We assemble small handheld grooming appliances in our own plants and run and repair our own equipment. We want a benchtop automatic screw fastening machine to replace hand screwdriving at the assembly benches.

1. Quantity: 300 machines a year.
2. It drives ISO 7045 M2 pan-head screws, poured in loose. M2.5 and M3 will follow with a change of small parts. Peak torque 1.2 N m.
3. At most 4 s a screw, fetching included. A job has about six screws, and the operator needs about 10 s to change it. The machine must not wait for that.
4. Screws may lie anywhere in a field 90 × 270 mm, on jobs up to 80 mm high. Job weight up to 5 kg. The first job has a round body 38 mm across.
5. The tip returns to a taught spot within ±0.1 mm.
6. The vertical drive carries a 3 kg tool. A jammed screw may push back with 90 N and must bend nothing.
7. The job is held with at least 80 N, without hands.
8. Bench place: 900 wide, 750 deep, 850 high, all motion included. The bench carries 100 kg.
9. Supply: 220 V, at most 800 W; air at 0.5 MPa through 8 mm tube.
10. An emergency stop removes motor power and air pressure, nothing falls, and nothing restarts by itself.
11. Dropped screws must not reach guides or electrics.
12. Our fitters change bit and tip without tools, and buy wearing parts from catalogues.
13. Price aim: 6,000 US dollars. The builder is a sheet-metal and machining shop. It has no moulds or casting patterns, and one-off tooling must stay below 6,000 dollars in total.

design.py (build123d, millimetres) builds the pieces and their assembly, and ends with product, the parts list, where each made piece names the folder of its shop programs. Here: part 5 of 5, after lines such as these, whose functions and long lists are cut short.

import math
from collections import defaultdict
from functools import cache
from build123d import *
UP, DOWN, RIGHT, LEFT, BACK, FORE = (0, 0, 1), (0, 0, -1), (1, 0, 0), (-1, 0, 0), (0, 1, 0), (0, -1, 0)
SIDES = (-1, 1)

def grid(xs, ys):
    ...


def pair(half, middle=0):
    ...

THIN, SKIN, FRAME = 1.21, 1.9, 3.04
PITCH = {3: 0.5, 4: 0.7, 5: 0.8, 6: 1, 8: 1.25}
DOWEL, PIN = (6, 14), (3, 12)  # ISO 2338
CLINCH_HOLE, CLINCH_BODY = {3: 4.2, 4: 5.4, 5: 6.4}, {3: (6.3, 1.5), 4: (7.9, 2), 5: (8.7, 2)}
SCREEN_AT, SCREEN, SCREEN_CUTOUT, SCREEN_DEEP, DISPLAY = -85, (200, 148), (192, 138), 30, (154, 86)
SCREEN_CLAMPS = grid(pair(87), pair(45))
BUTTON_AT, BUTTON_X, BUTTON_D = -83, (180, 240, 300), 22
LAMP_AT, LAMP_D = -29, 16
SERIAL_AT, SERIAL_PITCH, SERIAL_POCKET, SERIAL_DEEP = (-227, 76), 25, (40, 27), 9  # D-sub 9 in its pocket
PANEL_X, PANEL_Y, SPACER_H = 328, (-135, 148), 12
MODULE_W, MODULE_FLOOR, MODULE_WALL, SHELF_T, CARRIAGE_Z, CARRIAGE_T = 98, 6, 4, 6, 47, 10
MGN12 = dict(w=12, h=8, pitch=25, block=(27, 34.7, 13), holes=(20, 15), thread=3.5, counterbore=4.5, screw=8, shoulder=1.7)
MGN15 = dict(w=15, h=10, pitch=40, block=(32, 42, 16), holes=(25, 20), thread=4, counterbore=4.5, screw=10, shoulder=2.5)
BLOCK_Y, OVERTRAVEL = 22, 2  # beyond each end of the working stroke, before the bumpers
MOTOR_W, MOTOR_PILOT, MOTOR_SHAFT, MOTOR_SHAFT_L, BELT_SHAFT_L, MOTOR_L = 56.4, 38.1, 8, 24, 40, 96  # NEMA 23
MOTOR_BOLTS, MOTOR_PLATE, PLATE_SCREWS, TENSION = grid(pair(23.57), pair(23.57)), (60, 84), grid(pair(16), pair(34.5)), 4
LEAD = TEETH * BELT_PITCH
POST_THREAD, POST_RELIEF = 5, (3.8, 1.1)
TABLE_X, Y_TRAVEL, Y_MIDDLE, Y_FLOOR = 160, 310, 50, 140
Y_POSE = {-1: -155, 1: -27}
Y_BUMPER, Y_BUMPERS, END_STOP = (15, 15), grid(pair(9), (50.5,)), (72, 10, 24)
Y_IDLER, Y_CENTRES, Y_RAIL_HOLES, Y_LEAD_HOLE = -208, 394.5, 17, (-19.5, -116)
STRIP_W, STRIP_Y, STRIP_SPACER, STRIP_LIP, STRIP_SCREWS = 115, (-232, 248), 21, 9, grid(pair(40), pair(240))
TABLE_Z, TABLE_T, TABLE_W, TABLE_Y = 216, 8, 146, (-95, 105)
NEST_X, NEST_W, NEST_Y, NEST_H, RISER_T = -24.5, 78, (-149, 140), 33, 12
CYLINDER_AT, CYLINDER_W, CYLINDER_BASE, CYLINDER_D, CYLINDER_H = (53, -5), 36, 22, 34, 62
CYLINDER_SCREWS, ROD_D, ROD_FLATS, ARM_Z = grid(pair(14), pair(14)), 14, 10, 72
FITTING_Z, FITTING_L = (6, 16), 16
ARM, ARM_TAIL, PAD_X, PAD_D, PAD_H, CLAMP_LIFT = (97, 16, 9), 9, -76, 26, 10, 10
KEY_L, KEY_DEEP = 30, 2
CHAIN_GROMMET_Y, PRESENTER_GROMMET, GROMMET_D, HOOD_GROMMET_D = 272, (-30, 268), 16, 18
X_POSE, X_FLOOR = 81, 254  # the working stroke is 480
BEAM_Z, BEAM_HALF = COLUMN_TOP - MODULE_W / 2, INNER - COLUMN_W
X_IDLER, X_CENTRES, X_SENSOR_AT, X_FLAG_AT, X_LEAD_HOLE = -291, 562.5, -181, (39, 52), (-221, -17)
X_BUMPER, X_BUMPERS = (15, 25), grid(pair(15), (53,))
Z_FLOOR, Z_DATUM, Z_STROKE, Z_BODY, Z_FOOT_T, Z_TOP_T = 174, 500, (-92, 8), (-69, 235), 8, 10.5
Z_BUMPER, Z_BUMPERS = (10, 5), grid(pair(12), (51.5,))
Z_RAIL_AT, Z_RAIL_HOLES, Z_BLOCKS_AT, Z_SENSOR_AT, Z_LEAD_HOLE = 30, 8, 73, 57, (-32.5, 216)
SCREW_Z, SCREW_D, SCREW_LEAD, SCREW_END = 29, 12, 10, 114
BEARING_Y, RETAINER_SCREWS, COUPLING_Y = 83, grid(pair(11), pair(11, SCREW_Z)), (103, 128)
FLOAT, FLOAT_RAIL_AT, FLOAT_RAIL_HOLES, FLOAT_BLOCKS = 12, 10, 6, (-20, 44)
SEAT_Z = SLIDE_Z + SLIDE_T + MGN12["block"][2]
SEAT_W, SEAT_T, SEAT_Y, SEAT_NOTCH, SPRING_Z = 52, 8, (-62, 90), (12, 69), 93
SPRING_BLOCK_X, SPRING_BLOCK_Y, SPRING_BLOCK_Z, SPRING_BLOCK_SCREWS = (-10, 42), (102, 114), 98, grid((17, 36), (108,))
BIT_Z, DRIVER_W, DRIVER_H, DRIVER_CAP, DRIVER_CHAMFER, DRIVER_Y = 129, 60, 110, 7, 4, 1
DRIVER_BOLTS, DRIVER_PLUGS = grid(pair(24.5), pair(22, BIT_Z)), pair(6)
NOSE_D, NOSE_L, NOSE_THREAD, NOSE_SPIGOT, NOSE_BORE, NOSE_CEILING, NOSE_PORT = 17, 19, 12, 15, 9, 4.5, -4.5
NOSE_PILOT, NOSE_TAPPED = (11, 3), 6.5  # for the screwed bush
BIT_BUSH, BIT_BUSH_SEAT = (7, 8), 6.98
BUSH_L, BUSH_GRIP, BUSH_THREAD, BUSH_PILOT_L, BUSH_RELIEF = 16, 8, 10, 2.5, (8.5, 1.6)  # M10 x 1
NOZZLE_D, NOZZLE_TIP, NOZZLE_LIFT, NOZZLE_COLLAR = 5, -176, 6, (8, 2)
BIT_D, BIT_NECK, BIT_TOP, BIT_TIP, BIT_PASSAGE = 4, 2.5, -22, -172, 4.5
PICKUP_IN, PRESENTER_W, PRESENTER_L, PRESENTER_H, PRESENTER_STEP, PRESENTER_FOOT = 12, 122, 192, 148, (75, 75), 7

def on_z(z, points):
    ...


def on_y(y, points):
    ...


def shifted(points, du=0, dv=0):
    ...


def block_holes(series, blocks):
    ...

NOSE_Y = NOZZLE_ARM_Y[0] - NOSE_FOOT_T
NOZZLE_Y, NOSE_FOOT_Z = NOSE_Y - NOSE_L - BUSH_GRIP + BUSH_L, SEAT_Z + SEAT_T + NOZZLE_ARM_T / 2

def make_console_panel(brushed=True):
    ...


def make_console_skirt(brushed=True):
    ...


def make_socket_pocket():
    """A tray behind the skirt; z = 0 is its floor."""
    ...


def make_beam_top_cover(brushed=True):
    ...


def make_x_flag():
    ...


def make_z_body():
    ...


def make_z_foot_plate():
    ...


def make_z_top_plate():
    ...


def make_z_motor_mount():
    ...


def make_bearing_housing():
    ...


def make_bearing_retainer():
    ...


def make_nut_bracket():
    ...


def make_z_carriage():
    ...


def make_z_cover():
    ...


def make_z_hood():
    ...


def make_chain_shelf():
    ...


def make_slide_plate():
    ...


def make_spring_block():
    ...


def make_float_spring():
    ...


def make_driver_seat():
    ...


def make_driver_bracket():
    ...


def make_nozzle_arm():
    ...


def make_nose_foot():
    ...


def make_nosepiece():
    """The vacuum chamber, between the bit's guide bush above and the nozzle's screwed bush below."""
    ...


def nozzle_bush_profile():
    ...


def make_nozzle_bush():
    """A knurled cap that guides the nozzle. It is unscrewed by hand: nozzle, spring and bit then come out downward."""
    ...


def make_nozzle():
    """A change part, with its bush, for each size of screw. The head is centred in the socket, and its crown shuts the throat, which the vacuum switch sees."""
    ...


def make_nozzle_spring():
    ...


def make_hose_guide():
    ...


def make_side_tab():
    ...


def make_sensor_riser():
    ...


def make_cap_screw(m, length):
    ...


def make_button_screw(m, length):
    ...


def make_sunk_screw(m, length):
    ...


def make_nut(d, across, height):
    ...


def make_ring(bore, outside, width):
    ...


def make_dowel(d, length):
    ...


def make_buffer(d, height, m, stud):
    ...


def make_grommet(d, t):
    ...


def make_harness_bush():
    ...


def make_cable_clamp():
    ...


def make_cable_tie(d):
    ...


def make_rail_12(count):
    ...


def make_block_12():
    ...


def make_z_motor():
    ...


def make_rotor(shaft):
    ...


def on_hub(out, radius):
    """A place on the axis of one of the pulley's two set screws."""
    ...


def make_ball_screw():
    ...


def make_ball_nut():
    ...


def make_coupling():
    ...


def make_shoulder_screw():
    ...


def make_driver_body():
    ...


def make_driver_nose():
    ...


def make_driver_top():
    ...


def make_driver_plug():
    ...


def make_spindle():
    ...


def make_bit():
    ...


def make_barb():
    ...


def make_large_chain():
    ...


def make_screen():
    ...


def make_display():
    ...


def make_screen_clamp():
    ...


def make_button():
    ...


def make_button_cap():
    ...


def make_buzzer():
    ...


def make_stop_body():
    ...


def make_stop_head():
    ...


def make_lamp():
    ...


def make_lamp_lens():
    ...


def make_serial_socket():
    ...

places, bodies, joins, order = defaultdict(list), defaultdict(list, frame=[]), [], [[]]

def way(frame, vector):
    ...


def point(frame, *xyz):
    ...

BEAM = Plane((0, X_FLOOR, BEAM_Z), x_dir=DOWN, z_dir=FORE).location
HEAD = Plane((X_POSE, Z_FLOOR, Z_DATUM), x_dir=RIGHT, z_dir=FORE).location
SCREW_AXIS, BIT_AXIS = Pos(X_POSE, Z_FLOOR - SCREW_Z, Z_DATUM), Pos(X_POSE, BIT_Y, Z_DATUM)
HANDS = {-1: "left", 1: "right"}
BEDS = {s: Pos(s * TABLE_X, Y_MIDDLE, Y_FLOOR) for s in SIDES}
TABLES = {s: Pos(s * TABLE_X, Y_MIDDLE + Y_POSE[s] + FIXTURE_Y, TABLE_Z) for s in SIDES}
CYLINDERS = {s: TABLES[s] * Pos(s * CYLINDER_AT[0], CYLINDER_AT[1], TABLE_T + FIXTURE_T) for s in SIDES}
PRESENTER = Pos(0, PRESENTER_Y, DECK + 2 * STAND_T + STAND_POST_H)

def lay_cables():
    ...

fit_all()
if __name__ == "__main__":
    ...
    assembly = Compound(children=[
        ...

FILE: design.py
        places["Beam top cover"][0] * make_beam_top_cover(),  # Beam top cover-1
        places["Harness bush"][0] * make_harness_bush(),  # Harness bush-1
        places["Z body"][0] * make_z_body(),  # Z body-1
        places["Ball screw"][0] * make_ball_screw(),  # Ball screw-1
        places["Ball nut"][0] * make_ball_nut(),  # Ball nut-1
        places["Nut bracket"][0] * make_nut_bracket(),  # Nut bracket-1
        *[at * make_cap_screw(4, 16) for at in places["Cap screw M4x16"]],  # Cap screw M4x16
        places["Bearing housing"][0] * make_bearing_housing(),  # Bearing housing-1
        *[at * make_ring(13.45, 22, 7) for at in places["Fixed bearing outer"]],  # Fixed bearing outer
        *[at * make_ring(8, 13.4, 7) for at in places["Fixed bearing inner"]],  # Fixed bearing inner
        places["Bearing retainer"][0] * make_bearing_retainer(),  # Bearing retainer-1
        places["Coupling"][0] * make_coupling(),  # Coupling-1
        *[at * make_dowel(*PIN) for at in places["Pin"]],  # Pin
        *[at * make_button_screw(4, 12) for at in places["Button screw M4x12"]],  # Button screw M4x12
        *[at * make_rail_12(Z_RAIL_HOLES) for at in places["Z rail"]],  # Z rail
        *[at * make_block_12() for at in places["Z block"]],  # Z block
        places["Z motor"][0] * make_z_motor(),  # Z motor-1
        places["Z rotor"][0] * make_rotor(MOTOR_SHAFT_L),  # Z rotor-1
        places["Z motor mount"][0] * make_z_motor_mount(),  # Z motor mount-1
        *[at * make_buffer(*Z_BUMPER, 4, 6) for at in places["Z bumper"]],  # Z bumper
        places["Foot bearing outer"][0] * make_ring(10.25, 19, 6),  # Foot bearing outer-1
        places["Foot bearing inner"][0] * make_ring(6, 10.2, 6),  # Foot bearing inner-1
        places["Z foot plate"][0] * make_z_foot_plate(),  # Z foot plate-1
        places["Z top plate"][0] * make_z_top_plate(),  # Z top plate-1
        places["Z carriage"][0] * make_z_carriage(),  # Z carriage-1
        places["Z cover"][0] * make_z_cover(),  # Z cover-1
        places["Chain shelf"][0] * make_chain_shelf(),  # Chain shelf-1
        places["X flag"][0] * make_x_flag(),  # X flag-1
        places["Large chain"][0] * make_large_chain(),  # Large chain-1
        *[at * make_cable_clamp() for at in places["Cable clamp"]],  # Cable clamp
        places["Z hood"][0] * make_z_hood(),  # Z hood-1
        places["Hood grommet"][0] * make_grommet(HOOD_GROMMET_D, THIN),  # Hood grommet-1
        places["Slide plate"][0] * make_slide_plate(),  # Slide plate-1
        places["Hose guide"][0] * make_hose_guide(),  # Hose guide-1
        places["Side tab"][0] * make_side_tab(),  # Side tab-1
        places["Float rail"][0] * make_rail_12(FLOAT_RAIL_HOLES),  # Float rail-1
        *[at * make_block_12() for at in places["Float block"]],  # Float block
        places["Driver seat"][0] * make_driver_seat(),  # Driver seat-1
        places["Driver bracket"][0] * make_driver_bracket(),  # Driver bracket-1
        *[at * make_sunk_screw(4, 16) for at in places["Sunk screw M4x16"]],  # Sunk screw M4x16
        places["Sensor riser"][0] * make_sensor_riser(),  # Sensor riser-1
        *[at * make_button_screw(3, 20) for at in places["Button screw M3x20"]],  # Button screw M3x20
        places["Float spring"][0] * make_float_spring(),  # Float spring-1
        places["Spring block"][0] * make_spring_block(),  # Spring block-1
        *[at * make_cap_screw(4, 25) for at in places["Cap screw M4x25"]],  # Cap screw M4x25
        places["Shoulder screw"][0] * make_shoulder_screw(),  # Shoulder screw-1
        places["Driver body"][0] * make_driver_body(),  # Driver body-1
        places["Driver nose"][0] * make_driver_nose(),  # Driver nose-1
        places["Driver top"][0] * make_driver_top(),  # Driver top-1
        *[at * make_driver_plug() for at in places["Driver plug"]],  # Driver plug
        places["Spindle"][0] * make_spindle(),  # Spindle-1
        places["Nozzle arm"][0] * make_nozzle_arm(),  # Nozzle arm-1
        places["Nose foot"][0] * make_nose_foot(),  # Nose foot-1
        places["Nosepiece"][0] * make_nosepiece(),  # Nosepiece-1
        places["Bit bush"][0] * make_ring(BIT_D + 0.03, *BIT_BUSH),  # Bit bush-1
        places["Vacuum barb"][0] * make_barb(),  # Vacuum barb-1
        places["Nose nut"][0] * make_nut(NOSE_THREAD, 18, 6),  # Nose nut-1
        places["Bit"][0] * make_bit(),  # Bit-1
        places["Nozzle spring"][0] * make_nozzle_spring(),  # Nozzle spring-1
        places["Nozzle"][0] * make_nozzle(),  # Nozzle-1
        places["Nozzle bush"][0] * make_nozzle_bush(),  # Nozzle bush-1
        *[at * make_cable_tie(13.5) for at in places["Bundle tie"]],  # Bundle tie
        places["Console skirt"][0] * make_console_skirt(),  # Console skirt-1
        places["Console panel"][0] * make_console_panel(),  # Console panel-1
        places["Socket pocket"][0] * make_socket_pocket(),  # Socket pocket-1
        places["Touchscreen"][0] * make_screen(),  # Touchscreen-1
        places["Display"][0] * make_display(),  # Display-1
        *[at * make_screen_clamp() for at in places["Screen clamp"]],  # Screen clamp
        *[at * make_button() for at in places["Start button"]],  # Start button
        *[at * make_button_cap() for at in places["Start cap"]],  # Start cap
        places["Next button"][0] * make_button(),  # Next button-1
        places["Next cap"][0] * make_button_cap(),  # Next cap-1
        places["Buzzer"][0] * make_buzzer(),  # Buzzer-1
        places["Reset button"][0] * make_button(),  # Reset button-1
        places["Reset cap"][0] * make_button_cap(),  # Reset cap-1
        places["Stop button"][0] * make_stop_body(),  # Stop button-1
        places["Stop head"][0] * make_stop_head(),  # Stop head-1
        *[at * make_lamp() for at in places["Lamp"]],  # Lamp
        *[at * make_lamp_lens() for at in places["Lamp lens"]],  # Lamp lens
        *[at * make_nut(BUTTON_D, 26, 4) for at in places["Button nut"]],  # Button nut
        *[at * make_nut(LAMP_D, 19, 3) for at in places["Lamp nut"]],  # Lamp nut
        places["Serial socket"][0] * make_serial_socket(),  # Serial socket-1
    ])

    WHITE, ALLOY, ZINC, STEEL, BLACK = "#f4f4f2 paint", "aluminium", "zinc steel", "stainless steel", "black plastic"

    def made(material, finish, *names, **words):
        return {name: {"folder": name.lower().replace(" ", "_"), "material": material, "finish": finish, **words} for name in names}

    def bought(what, material, finish, grams, threads=None):
        return {"bought": what, "material": material, "finish": finish, "grams": grams, **({"threads": threads} if threads else {})}

    def female(d, points, out, depth, pitch=None):
        return [{"male": False, "d": d, "pitch": pitch or PITCH[d], "from": list(p), "to": list(Vector(p) - Vector(out) * depth)} for p in points]

    def male(d, start, end, pitch=None):
        return [{"male": True, "d": d, "pitch": pitch or PITCH[d], "from": [0, 0, start], "to": [0, 0, end]}]

    def guide(name, series, length, grams):
        what, (per_metre, each) = f"miniature linear guide MGN{series['w']}C, rail {length} long with two blocks", grams
        return {f"{name} rail": bought(what, "steel", "steel", per_metre * length / 1000),
                f"{name} block": bought(what, "steel", "steel", each, female(3, on_z(series["block"][2], block_holes(series, [(0, 0)])), UP, series["thread"]))}

    def unit(what, **parts):
        return {name.replace("_", " "): bought(what, *part) for name, part in parts.items()}

    def push_button(name, colour, finish, contacts=1):
        return unit(f"push button 22 mm, {colour}, {contacts} NO, 24 V 3 A", **{f"{name}_button": ("zinc", "chrome", 40, male(BUTTON_D, -1, -14, 1)), f"{name}_cap": ("PC", finish, 2)})

    STANDARD = {"Cap": ("ISO4762", "blackened steel"), "Button": ("ISO7380", STEEL), "Sunk": ("ISO10642", STEEL)}
    MOTOR_THREADS = female(4, on_z(0, MOTOR_BOLTS), UP, 8)
    pieces = {
        **made("mild steel S235", "light grey paint", "Frame floor", "Front bulkhead", "Rear bulkhead", "Side brace", "Bed ledge", "Stand bearer"),
        **made("galvanised steel DX51D", ZINC, "Electrical panel", "Bottom panel"),
        **made("steel DC01", WHITE, "Deck", "Console panel", "Console skirt", "Socket pocket", "Rear cover", "Beam top cover", "X motor cover", "Z cover", "Z hood"),
        **made("mild steel S235", WHITE, "Beam front cover", "Cover strip"),
        **made("steel DC01", ZINC, "Flag", "X flag", "Chain shelf"),
        **made("mild steel S235", ZINC, "Nut plate", "Pressure plate", "Bearing retainer", "Chain bracket", "Hose guide"),
        **made("aluminium 6063-T6", ALLOY, "Left column", "Right column", "Z body"),
        **made("aluminium 6063-T6", ALLOY, "Beam", threads=female(POST_THREAD, [(0, X_IDLER, 0)], UP, MODULE_FLOOR)),
        **made("aluminium 6063-T6", ALLOY, "Y bed", threads=female(POST_THREAD, [(0, Y_IDLER, 0)], UP, MODULE_FLOOR)),
        **made("aluminium 6061-T6", ALLOY, "X carriage", "Belt clamp", "Saddle", "Table", "Z foot plate", "Z top plate", "Z motor mount", "Bearing housing", "Nut bracket", "Z carriage", "Slide plate",
               "Spring block", "Driver seat", "Driver bracket", "Nozzle arm", "Nose foot", "Sensor riser", "Stand base", "Stand top", "Motor plate", "End stop", "Side tab"),
        **made("steel C45", ZINC, "Clamp arm"),
        **made("aluminium 5052-H32", ALLOY, "Presenter stop", "Presenter clamp"),
        **made("phenolic laminate", "#d9622b plastic", "Left fixture plate", "Right fixture plate", "Nest riser"),
        **made("acetal (POM)", "#f8ecd4 plastic", "Left nest", "Right nest"),
        **made("stainless steel 303", STEEL, "Stand post"),
        **made("stainless steel 420", STEEL, "Nozzle"),
        **made("steel C45", "blackened steel", "Idler post", threads=male(POST_THREAD, -POST_RELIEF[1], -MODULE_FLOOR)),
        **made("stainless steel 303", STEEL, "Nosepiece", threads=male(NOSE_THREAD, 6, NOSE_SPIGOT, 1) + female(BUSH_THREAD, [(0, 0, NOSE_PILOT[1] - NOSE_L)], DOWN, NOSE_TAPPED, 1)),
        **made("phosphor bronze", STEEL, "Nozzle bush", threads=male(BUSH_THREAD, nozzle_bush_profile()[3][1], 0, 1)),  # nickel plated
        **made("spring steel", "steel", "Float spring"),
        **made("stainless steel 304", STEEL, "Nozzle spring"),
        **made("FR4", "green plastic", "IO board"),
        **{name: {"bought": f"{STANDARD[name.split()[0]][0]} {name.split()[2]}", "finish": STANDARD[name.split()[0]][1]} for name in places if " screw M" in name},
        **{f"Nut M{m}": {"bought": f"ISO4032 M{m}"} for m in (3, 4, 8)}, **{f"Clinch nut M{m}": {"bought": f"CLINCH M{m}"} for m in CLINCH_HOLE},
        "Set screw": {"bought": "ISO4026 M4x5"}, "Earth nut": {"bought": "ISO4032 M5"}, "Fine nut M8": {"bought": "ISO4035 M8x1"},
        "Nose nut": {"bought": "ISO4035 M12x1", "finish": STEEL}, "Dowel": {"bought": "ISO2338 6x14"}, "Pin": {"bought": "ISO2338 3x12"}, "E-clip": {"bought": "DIN6799 5"},
        "End bearing inner": {"bought": "BEARING 688"}, "End bearing outer": {"bought": "BEARING 688"}, "Idler bearing inner": {"bought": "BEARING 686"}, "Idler bearing outer": {"bought": "BEARING 686"},

        "Foot bearing inner": {"bought": "BEARING 626"}, "Foot bearing outer": {"bought": "BEARING 626"},
        **unit("angular contact ball bearing 708A, 8 x 22 x 7", Fixed_bearing_inner=("steel", "steel", 4), Fixed_bearing_outer=("steel", "steel", 8)),
        "Shoulder screw": bought("shoulder screw 5 x 45, M4", "steel", "blackened steel", 9, male(4, -45, -52)),
        "Panel spacer": bought("hexagon spacer M4 x 12, tapped through", "brass", "brass", 3, female(4, [(0, 0, SPACER_H)], UP, SPACER_H)),
        "Board spacer": bought("hexagon spacer M3 x 8, male and female", "brass", "brass", 1.5, male(3, 0, -4) + female(3, [(0, 0, 8)], UP, 6)),
        "Strip spacer": bought("hexagon spacer M4 x 21, male and female", "brass", "chrome", 6, male(4, 0, -8) + female(4, [(0, 0, STRIP_SPACER)], UP, 8)),
        "Bit bush": bought("oiled sintered bronze bush 4 x 7 x 8", "sintered bronze", "bronze", 1.4),
        "Foot": bought("machine foot 50 x 20, rubber on a steel stud M8", "rubber NBR", "black rubber", 75, male(8, 0, 14)),
        **{name: bought(f"polyurethane buffer {d} x {height} on a steel plate with stud M4", "TPU", "#b5812d plastic", grams, male(4, 0, -6))
           for name, (d, height), grams in (("Bumper", Y_BUMPER, 6), ("X bumper", X_BUMPER, 8), ("Z bumper", Z_BUMPER, 2))},
        "Clamp pad": bought("polyurethane pressure pad 26 x 10 with stud M4", "TPU", "#d8cf7a plastic", 8, male(4, 0, -7)),
        "Lead bush": bought("cable bush for an 8.5 mm hole", "rubber EPDM", "black rubber", 0.3),
        **{name: bought("cable tie 100 x 3", "PA6", BLACK, 0.3) for name in ("Bundle tie", "Tube tie")},
        "Earth washer": bought("toothed lock washer DIN 6798 A 5.3", "steel", ZINC, 0.3),
        "Earth lug": bought("ring terminal M5", "copper", "copper", 0.4),
        **{f"{wall} edge strip": bought("edge protection strip for 3 mm sheet", "rubber EPDM", "black rubber", grams) for wall, grams in (("Front", 8), ("Middle", 8), ("Rear", 4))},
        "Deck seal": bought("self-adhesive sealing profile for a 1 mm gap, 454 long", "rubber EPDM", "black rubber", 4),
        "Column bush": bought("oblong cable sleeve 26 x 60", "rubber EPDM", "black rubber", 0.6),
        "Cable clamp": bought("rubber-lined strain relief clamp for a drag chain 15 x 35", "PA6", BLACK, 3),
        "Harness bush": bought("oblong cable grommet 50 x 22", "rubber EPDM", "black rubber", 1),
        "Hood grommet": bought("rubber grommet for an 18 mm hole", "rubber EPDM", "black rubber", 1),
        "Grommet": bought("rubber grommet for a 16 mm hole", "rubber EPDM", "black rubber", 1),
        **guide("Y", MGN12, 420, (650, 34)), **guide("Z", MGN12, 195, (650, 34)), **guide("Float", MGN12, 145, (650, 34)), **guide("X", MGN15, 590, (1060, 59)),
        **unit("closed-loop stepper motor NEMA 23, 2 N m, 4 A, shaft 8 x 40, with 1000-line encoder and keyed sockets", Belt_motor=("steel", "black paint", 950, MOTOR_THREADS), Belt_rotor=("steel", "steel", 300)),
        **unit("closed-loop stepper motor NEMA 23, 1.2 N m, 4 A, with 24 V power-off brake, 1000-line encoder and keyed sockets", Z_motor=("steel", "black paint", 900, MOTOR_THREADS), Z_rotor=("steel", "steel", 250)),
        "Pulley": bought("timing pulley HTD 3M, 20 teeth, bore 8", "aluminium", ALLOY, 14, female(4, [on_hub(RIGHT, 9)], RIGHT, 5) + female(4, [on_hub(BACK, 9)], BACK, 5)),
        "Idler": bought("timing idler pulley HTD 3M, 20 teeth, bore 13 N7", "aluminium", ALLOY, 8),
        "Idler sleeve": bought("spacer sleeve 6 x 8 x 8", "steel", ZINC, 1.3),
        "Y belt": bought("open timing belt HTD 3M-15, corded polyurethane, cut to 849", "rubber", "black rubber", 32),
        "X belt": bought("open timing belt HTD 3M-15, corded polyurethane, cut to 1185", "rubber", "black rubber", 45),
        **unit("ball screw 1210 with flanged nut, machined ends", Ball_screw=("steel", "steel", 145, male(8, BEARING_Y + 13, COUPLING_Y[0] - 1, 1)), Ball_nut=("steel", "steel", 85)),
        "Coupling": bought("clamp coupling 19 x 25, bores 6 and 8", "aluminium", ALLOY, 15),
        "Sensor": bought("slotted photo sensor 24 V NPN, with keyed plug", "PBT", BLACK, 5),
        **unit("servo screwdriver 48 V 100 W, 5:1 planetary gearbox, 1.2 N m, 1000 rpm", Driver_body=("aluminium", "#58ad45 paint", 620),
               Driver_nose=("aluminium", "black paint", 55, female(4, on_z(0, shifted(DRIVER_BOLTS, 0, -BIT_Z)), DOWN, DRIVER_CAP)), Driver_top=("aluminium", "black paint", 50),
               Driver_plug=("zinc", "dark grey paint", 10), Spindle=("steel", STEEL, 280)),
        "Bit": bought("screwdriver bit PH0, 4 mm shank, 150 long", "tool steel", "steel", 11),
        "Vacuum barb": bought("barb fitting M5 for 4 mm tube", "brass", "chrome", 1.5, male(5, 0, -2.8)),
        **unit("pneumatic swing clamp cylinder, bore 25, 90 degrees and 10 mm, with two reed switches", Cylinder=("aluminium", ALLOY, 150, female(5, on_y(CYLINDER_W / 2, grid((0,), FITTING_Z)), BACK, 4.5)),
               Piston=("aluminium", ALLOY, 15), Cylinder_rod=("steel", "chrome", 80, female(6, [(0, 0, ARM_Z + KEY_DEEP)], UP, 12))),
        "Speed controller": bought("meter-out speed controller M5 for 4 mm tube, swivel body, with lock nut", "brass", "chrome", 7, male(5, 0, -3.5)),
        **{f"{HANDS[s].title()} chain": {**bought("drag chain 10 x 22, R28, 35 links with end brackets", "PA6", BLACK, 130), "flexible": True} for s in SIDES},
        "Large chain": {**bought("drag chain 15 x 35, R48, 37 links with end brackets", "PA6", BLACK, 330), "flexible": True},
        **unit("touchscreen HMI 7 inch, 24 V 6 W", Touchscreen=("ABS", "#24262a plastic", 520, female(4, on_z(-SCREEN_DEEP, SCREEN_CLAMPS), DOWN, 8)), Display=("glass", "#66718a plastic", 80)),
        "Screen clamp": bought("panel mounting clamp for an HMI", "steel", ZINC, 12),
        **push_button("Start", "green", "#0c8f66 plastic"), **push_button("Next", "white", "#e4e4ee plastic"), **push_button("Reset", "yellow", "#f2a30f plastic", 2),
        **unit("emergency stop button 22 mm, 40 mm mushroom, 2 NC, twist to release", Stop_button=("PA6", "#f0b428 plastic", 45, male(BUTTON_D, -1, -14, 1)), Stop_head=("PC", "#e8353f plastic", 12)),
        **unit("indicator lamp 16 mm, red and green LED, 24 V", Lamp=("brass", "chrome", 14, male(LAMP_D, -1, -14, 1)), Lamp_lens=("PC", "#f0f0f5 plastic", 1)),
        "Buzzer": bought("flashing buzzer 22 mm, 24 V", "PC", "#6e1420 plastic", 22, male(BUTTON_D, -1, -14, 1)),
        "Button nut": bought("panel nut M22 x 1", "zinc", ZINC, 6, female(BUTTON_D, [(0, 0, 4)], UP, 4, 1)),
        "Lamp nut": bought("panel nut M16 x 1", "brass", "chrome", 3, female(LAMP_D, [(0, 0, 3)], UP, 3, 1)),
        "Serial socket": bought("D-sub 9 panel socket with M3 inserts, RS232", "steel", ZINC, 8, female(3, on_z(-SKIN, grid(pair(SERIAL_PITCH / 2), (0,))), UP, 6)),
        "USB socket": bought("USB B panel socket", "PVC", BLACK, 12),
        "Mains inlet": bought("mains inlet IEC C14 with switch, fuse 6.3 A and filter, 250 V", "PA6", BLACK, 90),
        "Wrist strap socket": bought("antistatic earth socket 4 mm", "brass", "chrome", 7, male(8, -1, -14, 1)),
        "Fan": bought("fan 60 x 15, 24 V 2 W", "PBT", BLACK, 40),
        "Regulator": bought("air filter-regulator with gauge, 0.05 to 0.85 MPa", "aluminium", "light grey paint", 240),
        "Dump valve": bought("soft-start dump valve 3/2, normally closed, 24 V 2.5 W, with silencer", "aluminium", ALLOY, 190),
        "Vacuum filter": bought("vacuum filter 10 micron with clear bowl, for 4 mm tube", "PC", "light grey plastic", 45),
        "Valves": bought("manifold with three 5/2 solenoid valves, 24 V 2.5 W, with silencers", "aluminium", ALLOY, 420),
        "Ejector": bought("vacuum ejector with silencer and vacuum switch, 24 V", "PA6", "dark grey plastic", 110),
        "Motor supply": bought("power supply 230 V to 48 V 12.5 A, 600 W, with soft start and terminal cover", "aluminium", ALLOY, 950),
        "Control supply": bought("power supply 230 V to 24 V 4.5 A, 108 W, with terminal cover", "aluminium", ALLOY, 340),
        "Stepper drive": bought("closed-loop stepper drive 48 V 5.6 A", "aluminium", "black paint", 280),
        "Spindle controller": bought("screwdriver servo controller 48 V 6 A", "aluminium", "dark grey paint", 600),
        "Motion card": bought("four-axis motion controller 24 V 8 W", "steel", "dark grey paint", 450),
        "DIN rail": bought("DIN rail 35 x 7.5, 250 long", "steel", ZINC, 80),
        "Safety relay": bought("safety relay 24 V, two channels, monitored reset and feedback loop, three contacts, with DIN clip", "PA6", "yellow plastic", 160),
        "Contactor": bought("contactor 18 A at 230 V AC or 48 V DC, coil 24 V 2.4 W, with mirror contact and DIN clip", "PA6", "light grey plastic", 330),
        "Terminals": bought("terminal block 10 ways, 300 V 20 A, with DIN clip", "PA6", "grey plastic", 110),
        **unit("rotary screw presenter M2 to M3, 24 V 12 W, with counter",
               Presenter_case=("stainless steel", STEEL, 2200), Presenter_side=("steel", "black paint", 300), Presenter_lid=("PC", "#6f6268 plastic", 15),
               Presenter_switch=("PA6", BLACK, 3), Counter=("PC", "#2a68dc plastic", 4), Counter_window=("PC", "#2c2a2c plastic", 1), Counter_key=("PC", "white plastic", 0.2),
               Pickup_plate=("stainless steel", "steel", 70), Pickup_sensor=("PC", "#2a78dc plastic", 1), Escapement=("steel", "blackened steel", 40), Presenter_screw=("stainless steel", STEEL, 0.1)),
    }

    def joint(name, kind, on, at, axis, moves=None, **words):
        return {"name": name, "type": kind, "on": on, "moves": moves or name, "at": list(at), "axis": list(axis), **words}

    BELT_AXES = [("x", BEAM, X_IDLER, X_CENTRES, 3, "X belt-1"), *[(f"{HANDS[s]} table", BEDS[s], Y_IDLER, Y_CENTRES, k + 1, f"Y belt-{k + 1}") for k, s in enumerate(SIDES)]]
    # The ranges run from bumper to bumper; each axis is homed on its sensor, and the card's soft limits keep it to the working stroke
    X_RANGE, Y_RANGE = pair(BEAM_HALF - X_BUMPER[1] - MODULE_W / 2, -X_POSE), {s: pair(Y_TRAVEL / 2 + OVERTRAVEL, -Y_POSE[s]) for s in SIDES}
    Z_RANGE, LOAD, RETRACT = (Z_STROKE[0] - OVERTRAVEL, Z_STROKE[1] + OVERTRAVEL), -Y_TRAVEL / 2 - Y_POSE[1], Z_STROKE[1]
    PICK, DRIVE_IN = PRESENTER.position.Z + PRESENTER_STEP[1] + 4 - Z_DATUM - NOZZLE_TIP, -46
    OVER_NEST = TABLE_X + NEST_X - X_POSE

    product = {
        "name": "Benchtop screwdriving robot with twin tables",
        "yearly": 300,
        "pieces": pieces,
        "bodies": bodies,
        "joins": joins,
        "joints": [
            joint("x", "slide", "frame", point(BEAM, 0, X_POSE, CARRIAGE_Z), RIGHT, "x carriage", range=X_RANGE),
            joint("z", "slide", "x carriage", point(HEAD, 0, Z_BLOCKS_AT, CARRIAGE_Z), UP, "z slide", range=Z_RANGE),
            joint("z rotor", "hinge", "x carriage", SCREW_AXIS.position, UP),
            joint("float", "slide", "z slide", point(HEAD, 0, FLOAT_RAIL_AT, SEAT_Z), UP, range=[0, FLOAT]),
            joint("spindle", "hinge", "float", BIT_AXIS.position, UP),
            joint("nozzle", "slide", "float", point(BIT_AXIS, 0, 0, NOZZLE_Y), UP, range=[0, NOZZLE_LIFT]),
            *[joint(f"{HANDS[s]} table", "slide", "frame", point(BEDS[s], 0, Y_POSE[s], CARRIAGE_Z), BACK, range=Y_RANGE[s]) for s in SIDES],
            *[joint(f"{HANDS[s]} clamp", "slide", f"{HANDS[s]} table", CYLINDERS[s].position, UP, f"{HANDS[s]} piston", range=[0, CLAMP_LIFT]) for s in SIDES],
            # Lift and swing are one stroke of the cylinder, whose cam groove turns the rod once the pad has lifted; here they are two joints
            *[joint(f"{HANDS[s]} swing", "hinge", f"{HANDS[s]} piston", CYLINDERS[s].position, UP, f"{HANDS[s]} clamp", range=sorted((0, 90 * s)), after={f"{HANDS[s]} clamp": CLAMP_LIFT}) for s in SIDES],
            *[joint(f"{axis} {wheel}", "hinge", "frame", point(frame, 0, y, 0), way(frame, UP)) for axis, frame, idler, centres, _, _ in BELT_AXES for wheel, y in (("idler", idler), ("rotor", idler + centres))],
        ],
        "couples": [
            # Each belt runs with its clamp, 60 mm a turn of the motor; as a piece it stands still with the frame
            *[{"follows": f"{axis} rotor", "drive": axis, "ratio": 360 / LEAD, "between": [f"Pulley-{n}", f"Belt clamp-{n}"], "belt": belt} for axis, _, _, _, n, belt in BELT_AXES],
            *[{"follows": f"{axis} idler", "drive": f"{axis} rotor", "between": [f"Idler-{n}", f"Pulley-{n}"], "belt": belt} for axis, _, _, _, n, belt in BELT_AXES],
            {"follows": "z rotor", "drive": "z", "ratio": -360 / SCREW_LEAD, "between": ["Ball screw-1", "Ball nut-1"], "unit": True},
        ],
        "drives": [
            *[{"joint": axis, "by": [f"Belt motor-{n}", f"Belt rotor-{n}"], "rated": 150, "peak": 200, "speed": 500} for axis, _, _, _, n, _ in BELT_AXES],
            {"joint": "z", "by": ["Z motor-1", "Z rotor-1"], "rated": 280, "peak": 670, "speed": 200, "brake": True},
            {"joint": "spindle", "by": ["Driver body-1", "Spindle-1"], "rated": 0.85, "peak": 1.2, "speed": 6000},
            *[{"joint": f"{HANDS[s]} clamp", "by": [f"Cylinder-{k + 1}", f"Piston-{k + 1}"], "rated": 100, "peak": 200, "speed": 50} for k, s in enumerate(SIDES)],
        ],
        "tools": [{"on": "Nozzle-1", "at": point(BIT_AXIS, 0, 0, NOZZLE_TIP), "payload_kg": 3},
                  *[{"on": f"Table-{k + 1}", "at": point(TABLES[s], 0, 0, TABLE_T), "payload_kg": 5} for k, s in enumerate(SIDES)]],
        "stops": [
            *[{"joint": f"{HANDS[s]} table", "at": Y_RANGE[s][end], "between": [f"Saddle-{k + 1}", f"Bumper-{4 * k + 2 * end + 1}"]} for k, s in enumerate(SIDES) for end in (0, 1)],
            *[{"joint": "x", "at": X_RANGE[end], "between": ["X carriage-1", f"X bumper-{2 * end + 1}"]} for end in (0, 1)],
            *[{"joint": "z", "at": Z_RANGE[end], "between": ["Z carriage-1", f"Z bumper-{3 - 2 * end}"]} for end in (0, 1)],
            {"joint": "float", "at": 0, "between": ["Shoulder screw-1", "Spring block-1"]}, {"joint": "float", "at": FLOAT, "between": ["Driver seat-1", "Spring block-1"]},
            {"joint": "nozzle", "at": 0, "between": ["Nozzle-1", "Nozzle bush-1"]}, {"joint": "nozzle", "at": NOZZLE_LIFT, "between": ["Nozzle-1", "Nosepiece-1"]},
        ],
        "springs": [
            {"copy": "Float spring-1", "from": ["float", point(HEAD, 0, SEAT_NOTCH[1], SPRING_Z)], "to": ["z slide", point(HEAD, 0, SPRING_BLOCK_Y[0], SPRING_Z)]},
            {"copy": "Nozzle spring-1", "from": ["nozzle", point(BIT_AXIS, 0, 0, NOZZLE_Y + NOZZLE_COLLAR[1])], "to": ["float", point(BIT_AXIS, 0, 0, NOSE_Y + NOSE_CEILING)]},
        ],
        "slings": [["Large chain-1", "frame", "x carriage"], *[[f"{HANDS[s].title()} chain-1", "frame", f"{HANDS[s]} table"] for s in SIDES]],
        # Supply rails
        #   220 V, 6.3 A: inlet with switch, fuse and filter, over the terminals to the control supply and, through contactor 2, to the motor supply; earth to its own
        #     stud on the frame floor, and from there to both supplies, the rear cover, the deck, the console and the wrist strap socket
        #   48 V, 12.5 A: motor supply, through contactor 1 to the four stepper drives and the spindle controller (2 x 1 mm2 each); they take 4 x 4 / 3 + 6 = 11.3 A at most
        #   24 V, 4.5 A: control supply to the IO board (fuse 3.15 A), and from it to card, screen, relay, ejector, fan and presenter
        #   Safe 24 V, 0.9 A: through the safety relay's contacts to both contactors' coils, the dump valve and, over the board, the three valves and the Z brake
        #   Air, 0.5 MPa: regulator, dump valve, valves; two 4 mm tubes to each clamp, whose speed controllers are set to 0.2 s for the 10 mm;
        #     one valve (its other port plugged) to the ejector, and its 4 mm vacuum tube through the filter to the nosepiece
        # Loads and inputs
        #   Z, X, left and right Y motor, 4 A: stepper drives 1 to 4, by a 6 mm motor cable (4 x 0.75 mm2) and a 5 mm encoder cable each; steps from the card
        #   Screwdriver, 6 A peak: spindle controller, by a 6 mm motor cable and a 5 mm encoder cable; commands from the card
        #   Z brake, 0.2 A: the board's brake output, on the safe 24 V, by a 4 mm cable
        #   Four home sensors and the float sensor: inputs of the card, by a 3 mm cable of three cores each
        #   Start, next and reset buttons, reed switches, vacuum switch, screw ready: optocoupler inputs of the board
        #   Lamps, buzzer and three valves: outputs of the board; fan: the board's 24 V
        #   Stop button: both channels to the safety relay. It drops both contactors, the brake and the dump valve, which vents the clamps, as a loss of mains does too
        #   Reset button, second contact: to the relay's start input, in series with both contactors' mirror contacts (a 3 mm lead of four cores to each, with its coil),
        #     so nothing starts when the stop is released, or while a contactor is welded. Both close before the supply has started, so no inrush passes contactor 1
        "cables": lay_cables(),
        "order": order[0],
        "show": [
            {"move": {"x": -X_POSE, "left table": 130, "right table": LOAD}, "seconds": 1},
            {"move": {"z": PICK, "right clamp": CLAMP_LIFT}, "seconds": 0.4}, {"move": {"z": RETRACT, "right swing": 90}, "seconds": 0.4},
            {"move": {"x": -TABLE_X - NEST_X - X_POSE}, "seconds": 0.8},
            {"move": {"z": DRIVE_IN, "spindle": 720, "right swing": 0}, "seconds": 0.8}, {"move": {"z": RETRACT, "right clamp": 0}, "seconds": 0.4},
            {"move": {"x": -X_POSE, "left table": 0, "right table": 120}, "seconds": 0.8},
            {"move": {"z": PICK, "left clamp": CLAMP_LIFT}, "seconds": 0.4}, {"move": {"z": RETRACT, "left swing": -90}, "seconds": 0.4},
            {"move": {"x": OVER_NEST}, "seconds": 0.6},
            {"move": {"z": DRIVE_IN, "spindle": 1440}, "seconds": 0.8}, {"move": {"z": 0}, "seconds": 0.4},
        ],
        "spec": {
            "grams": 78000,
            "volts": 220, "watts": 800,
            "loads": [{"on": "Bit-1", "newtons": 90, "way": UP, "at": point(BIT_AXIS, 0, 0, BIT_TIP)}],
            "flows": [{"of": "air", "bar": 0.8, "in": point(BIT_AXIS, 1.5, 0, NOZZLE_TIP + 1), "out": point(BIT_AXIS, 0, NOSE_D / 2 + 5, NOSE_Y + NOSE_PORT)}],  # the vacuum that holds the screw: 0.8 bar below the room's
        },
    }
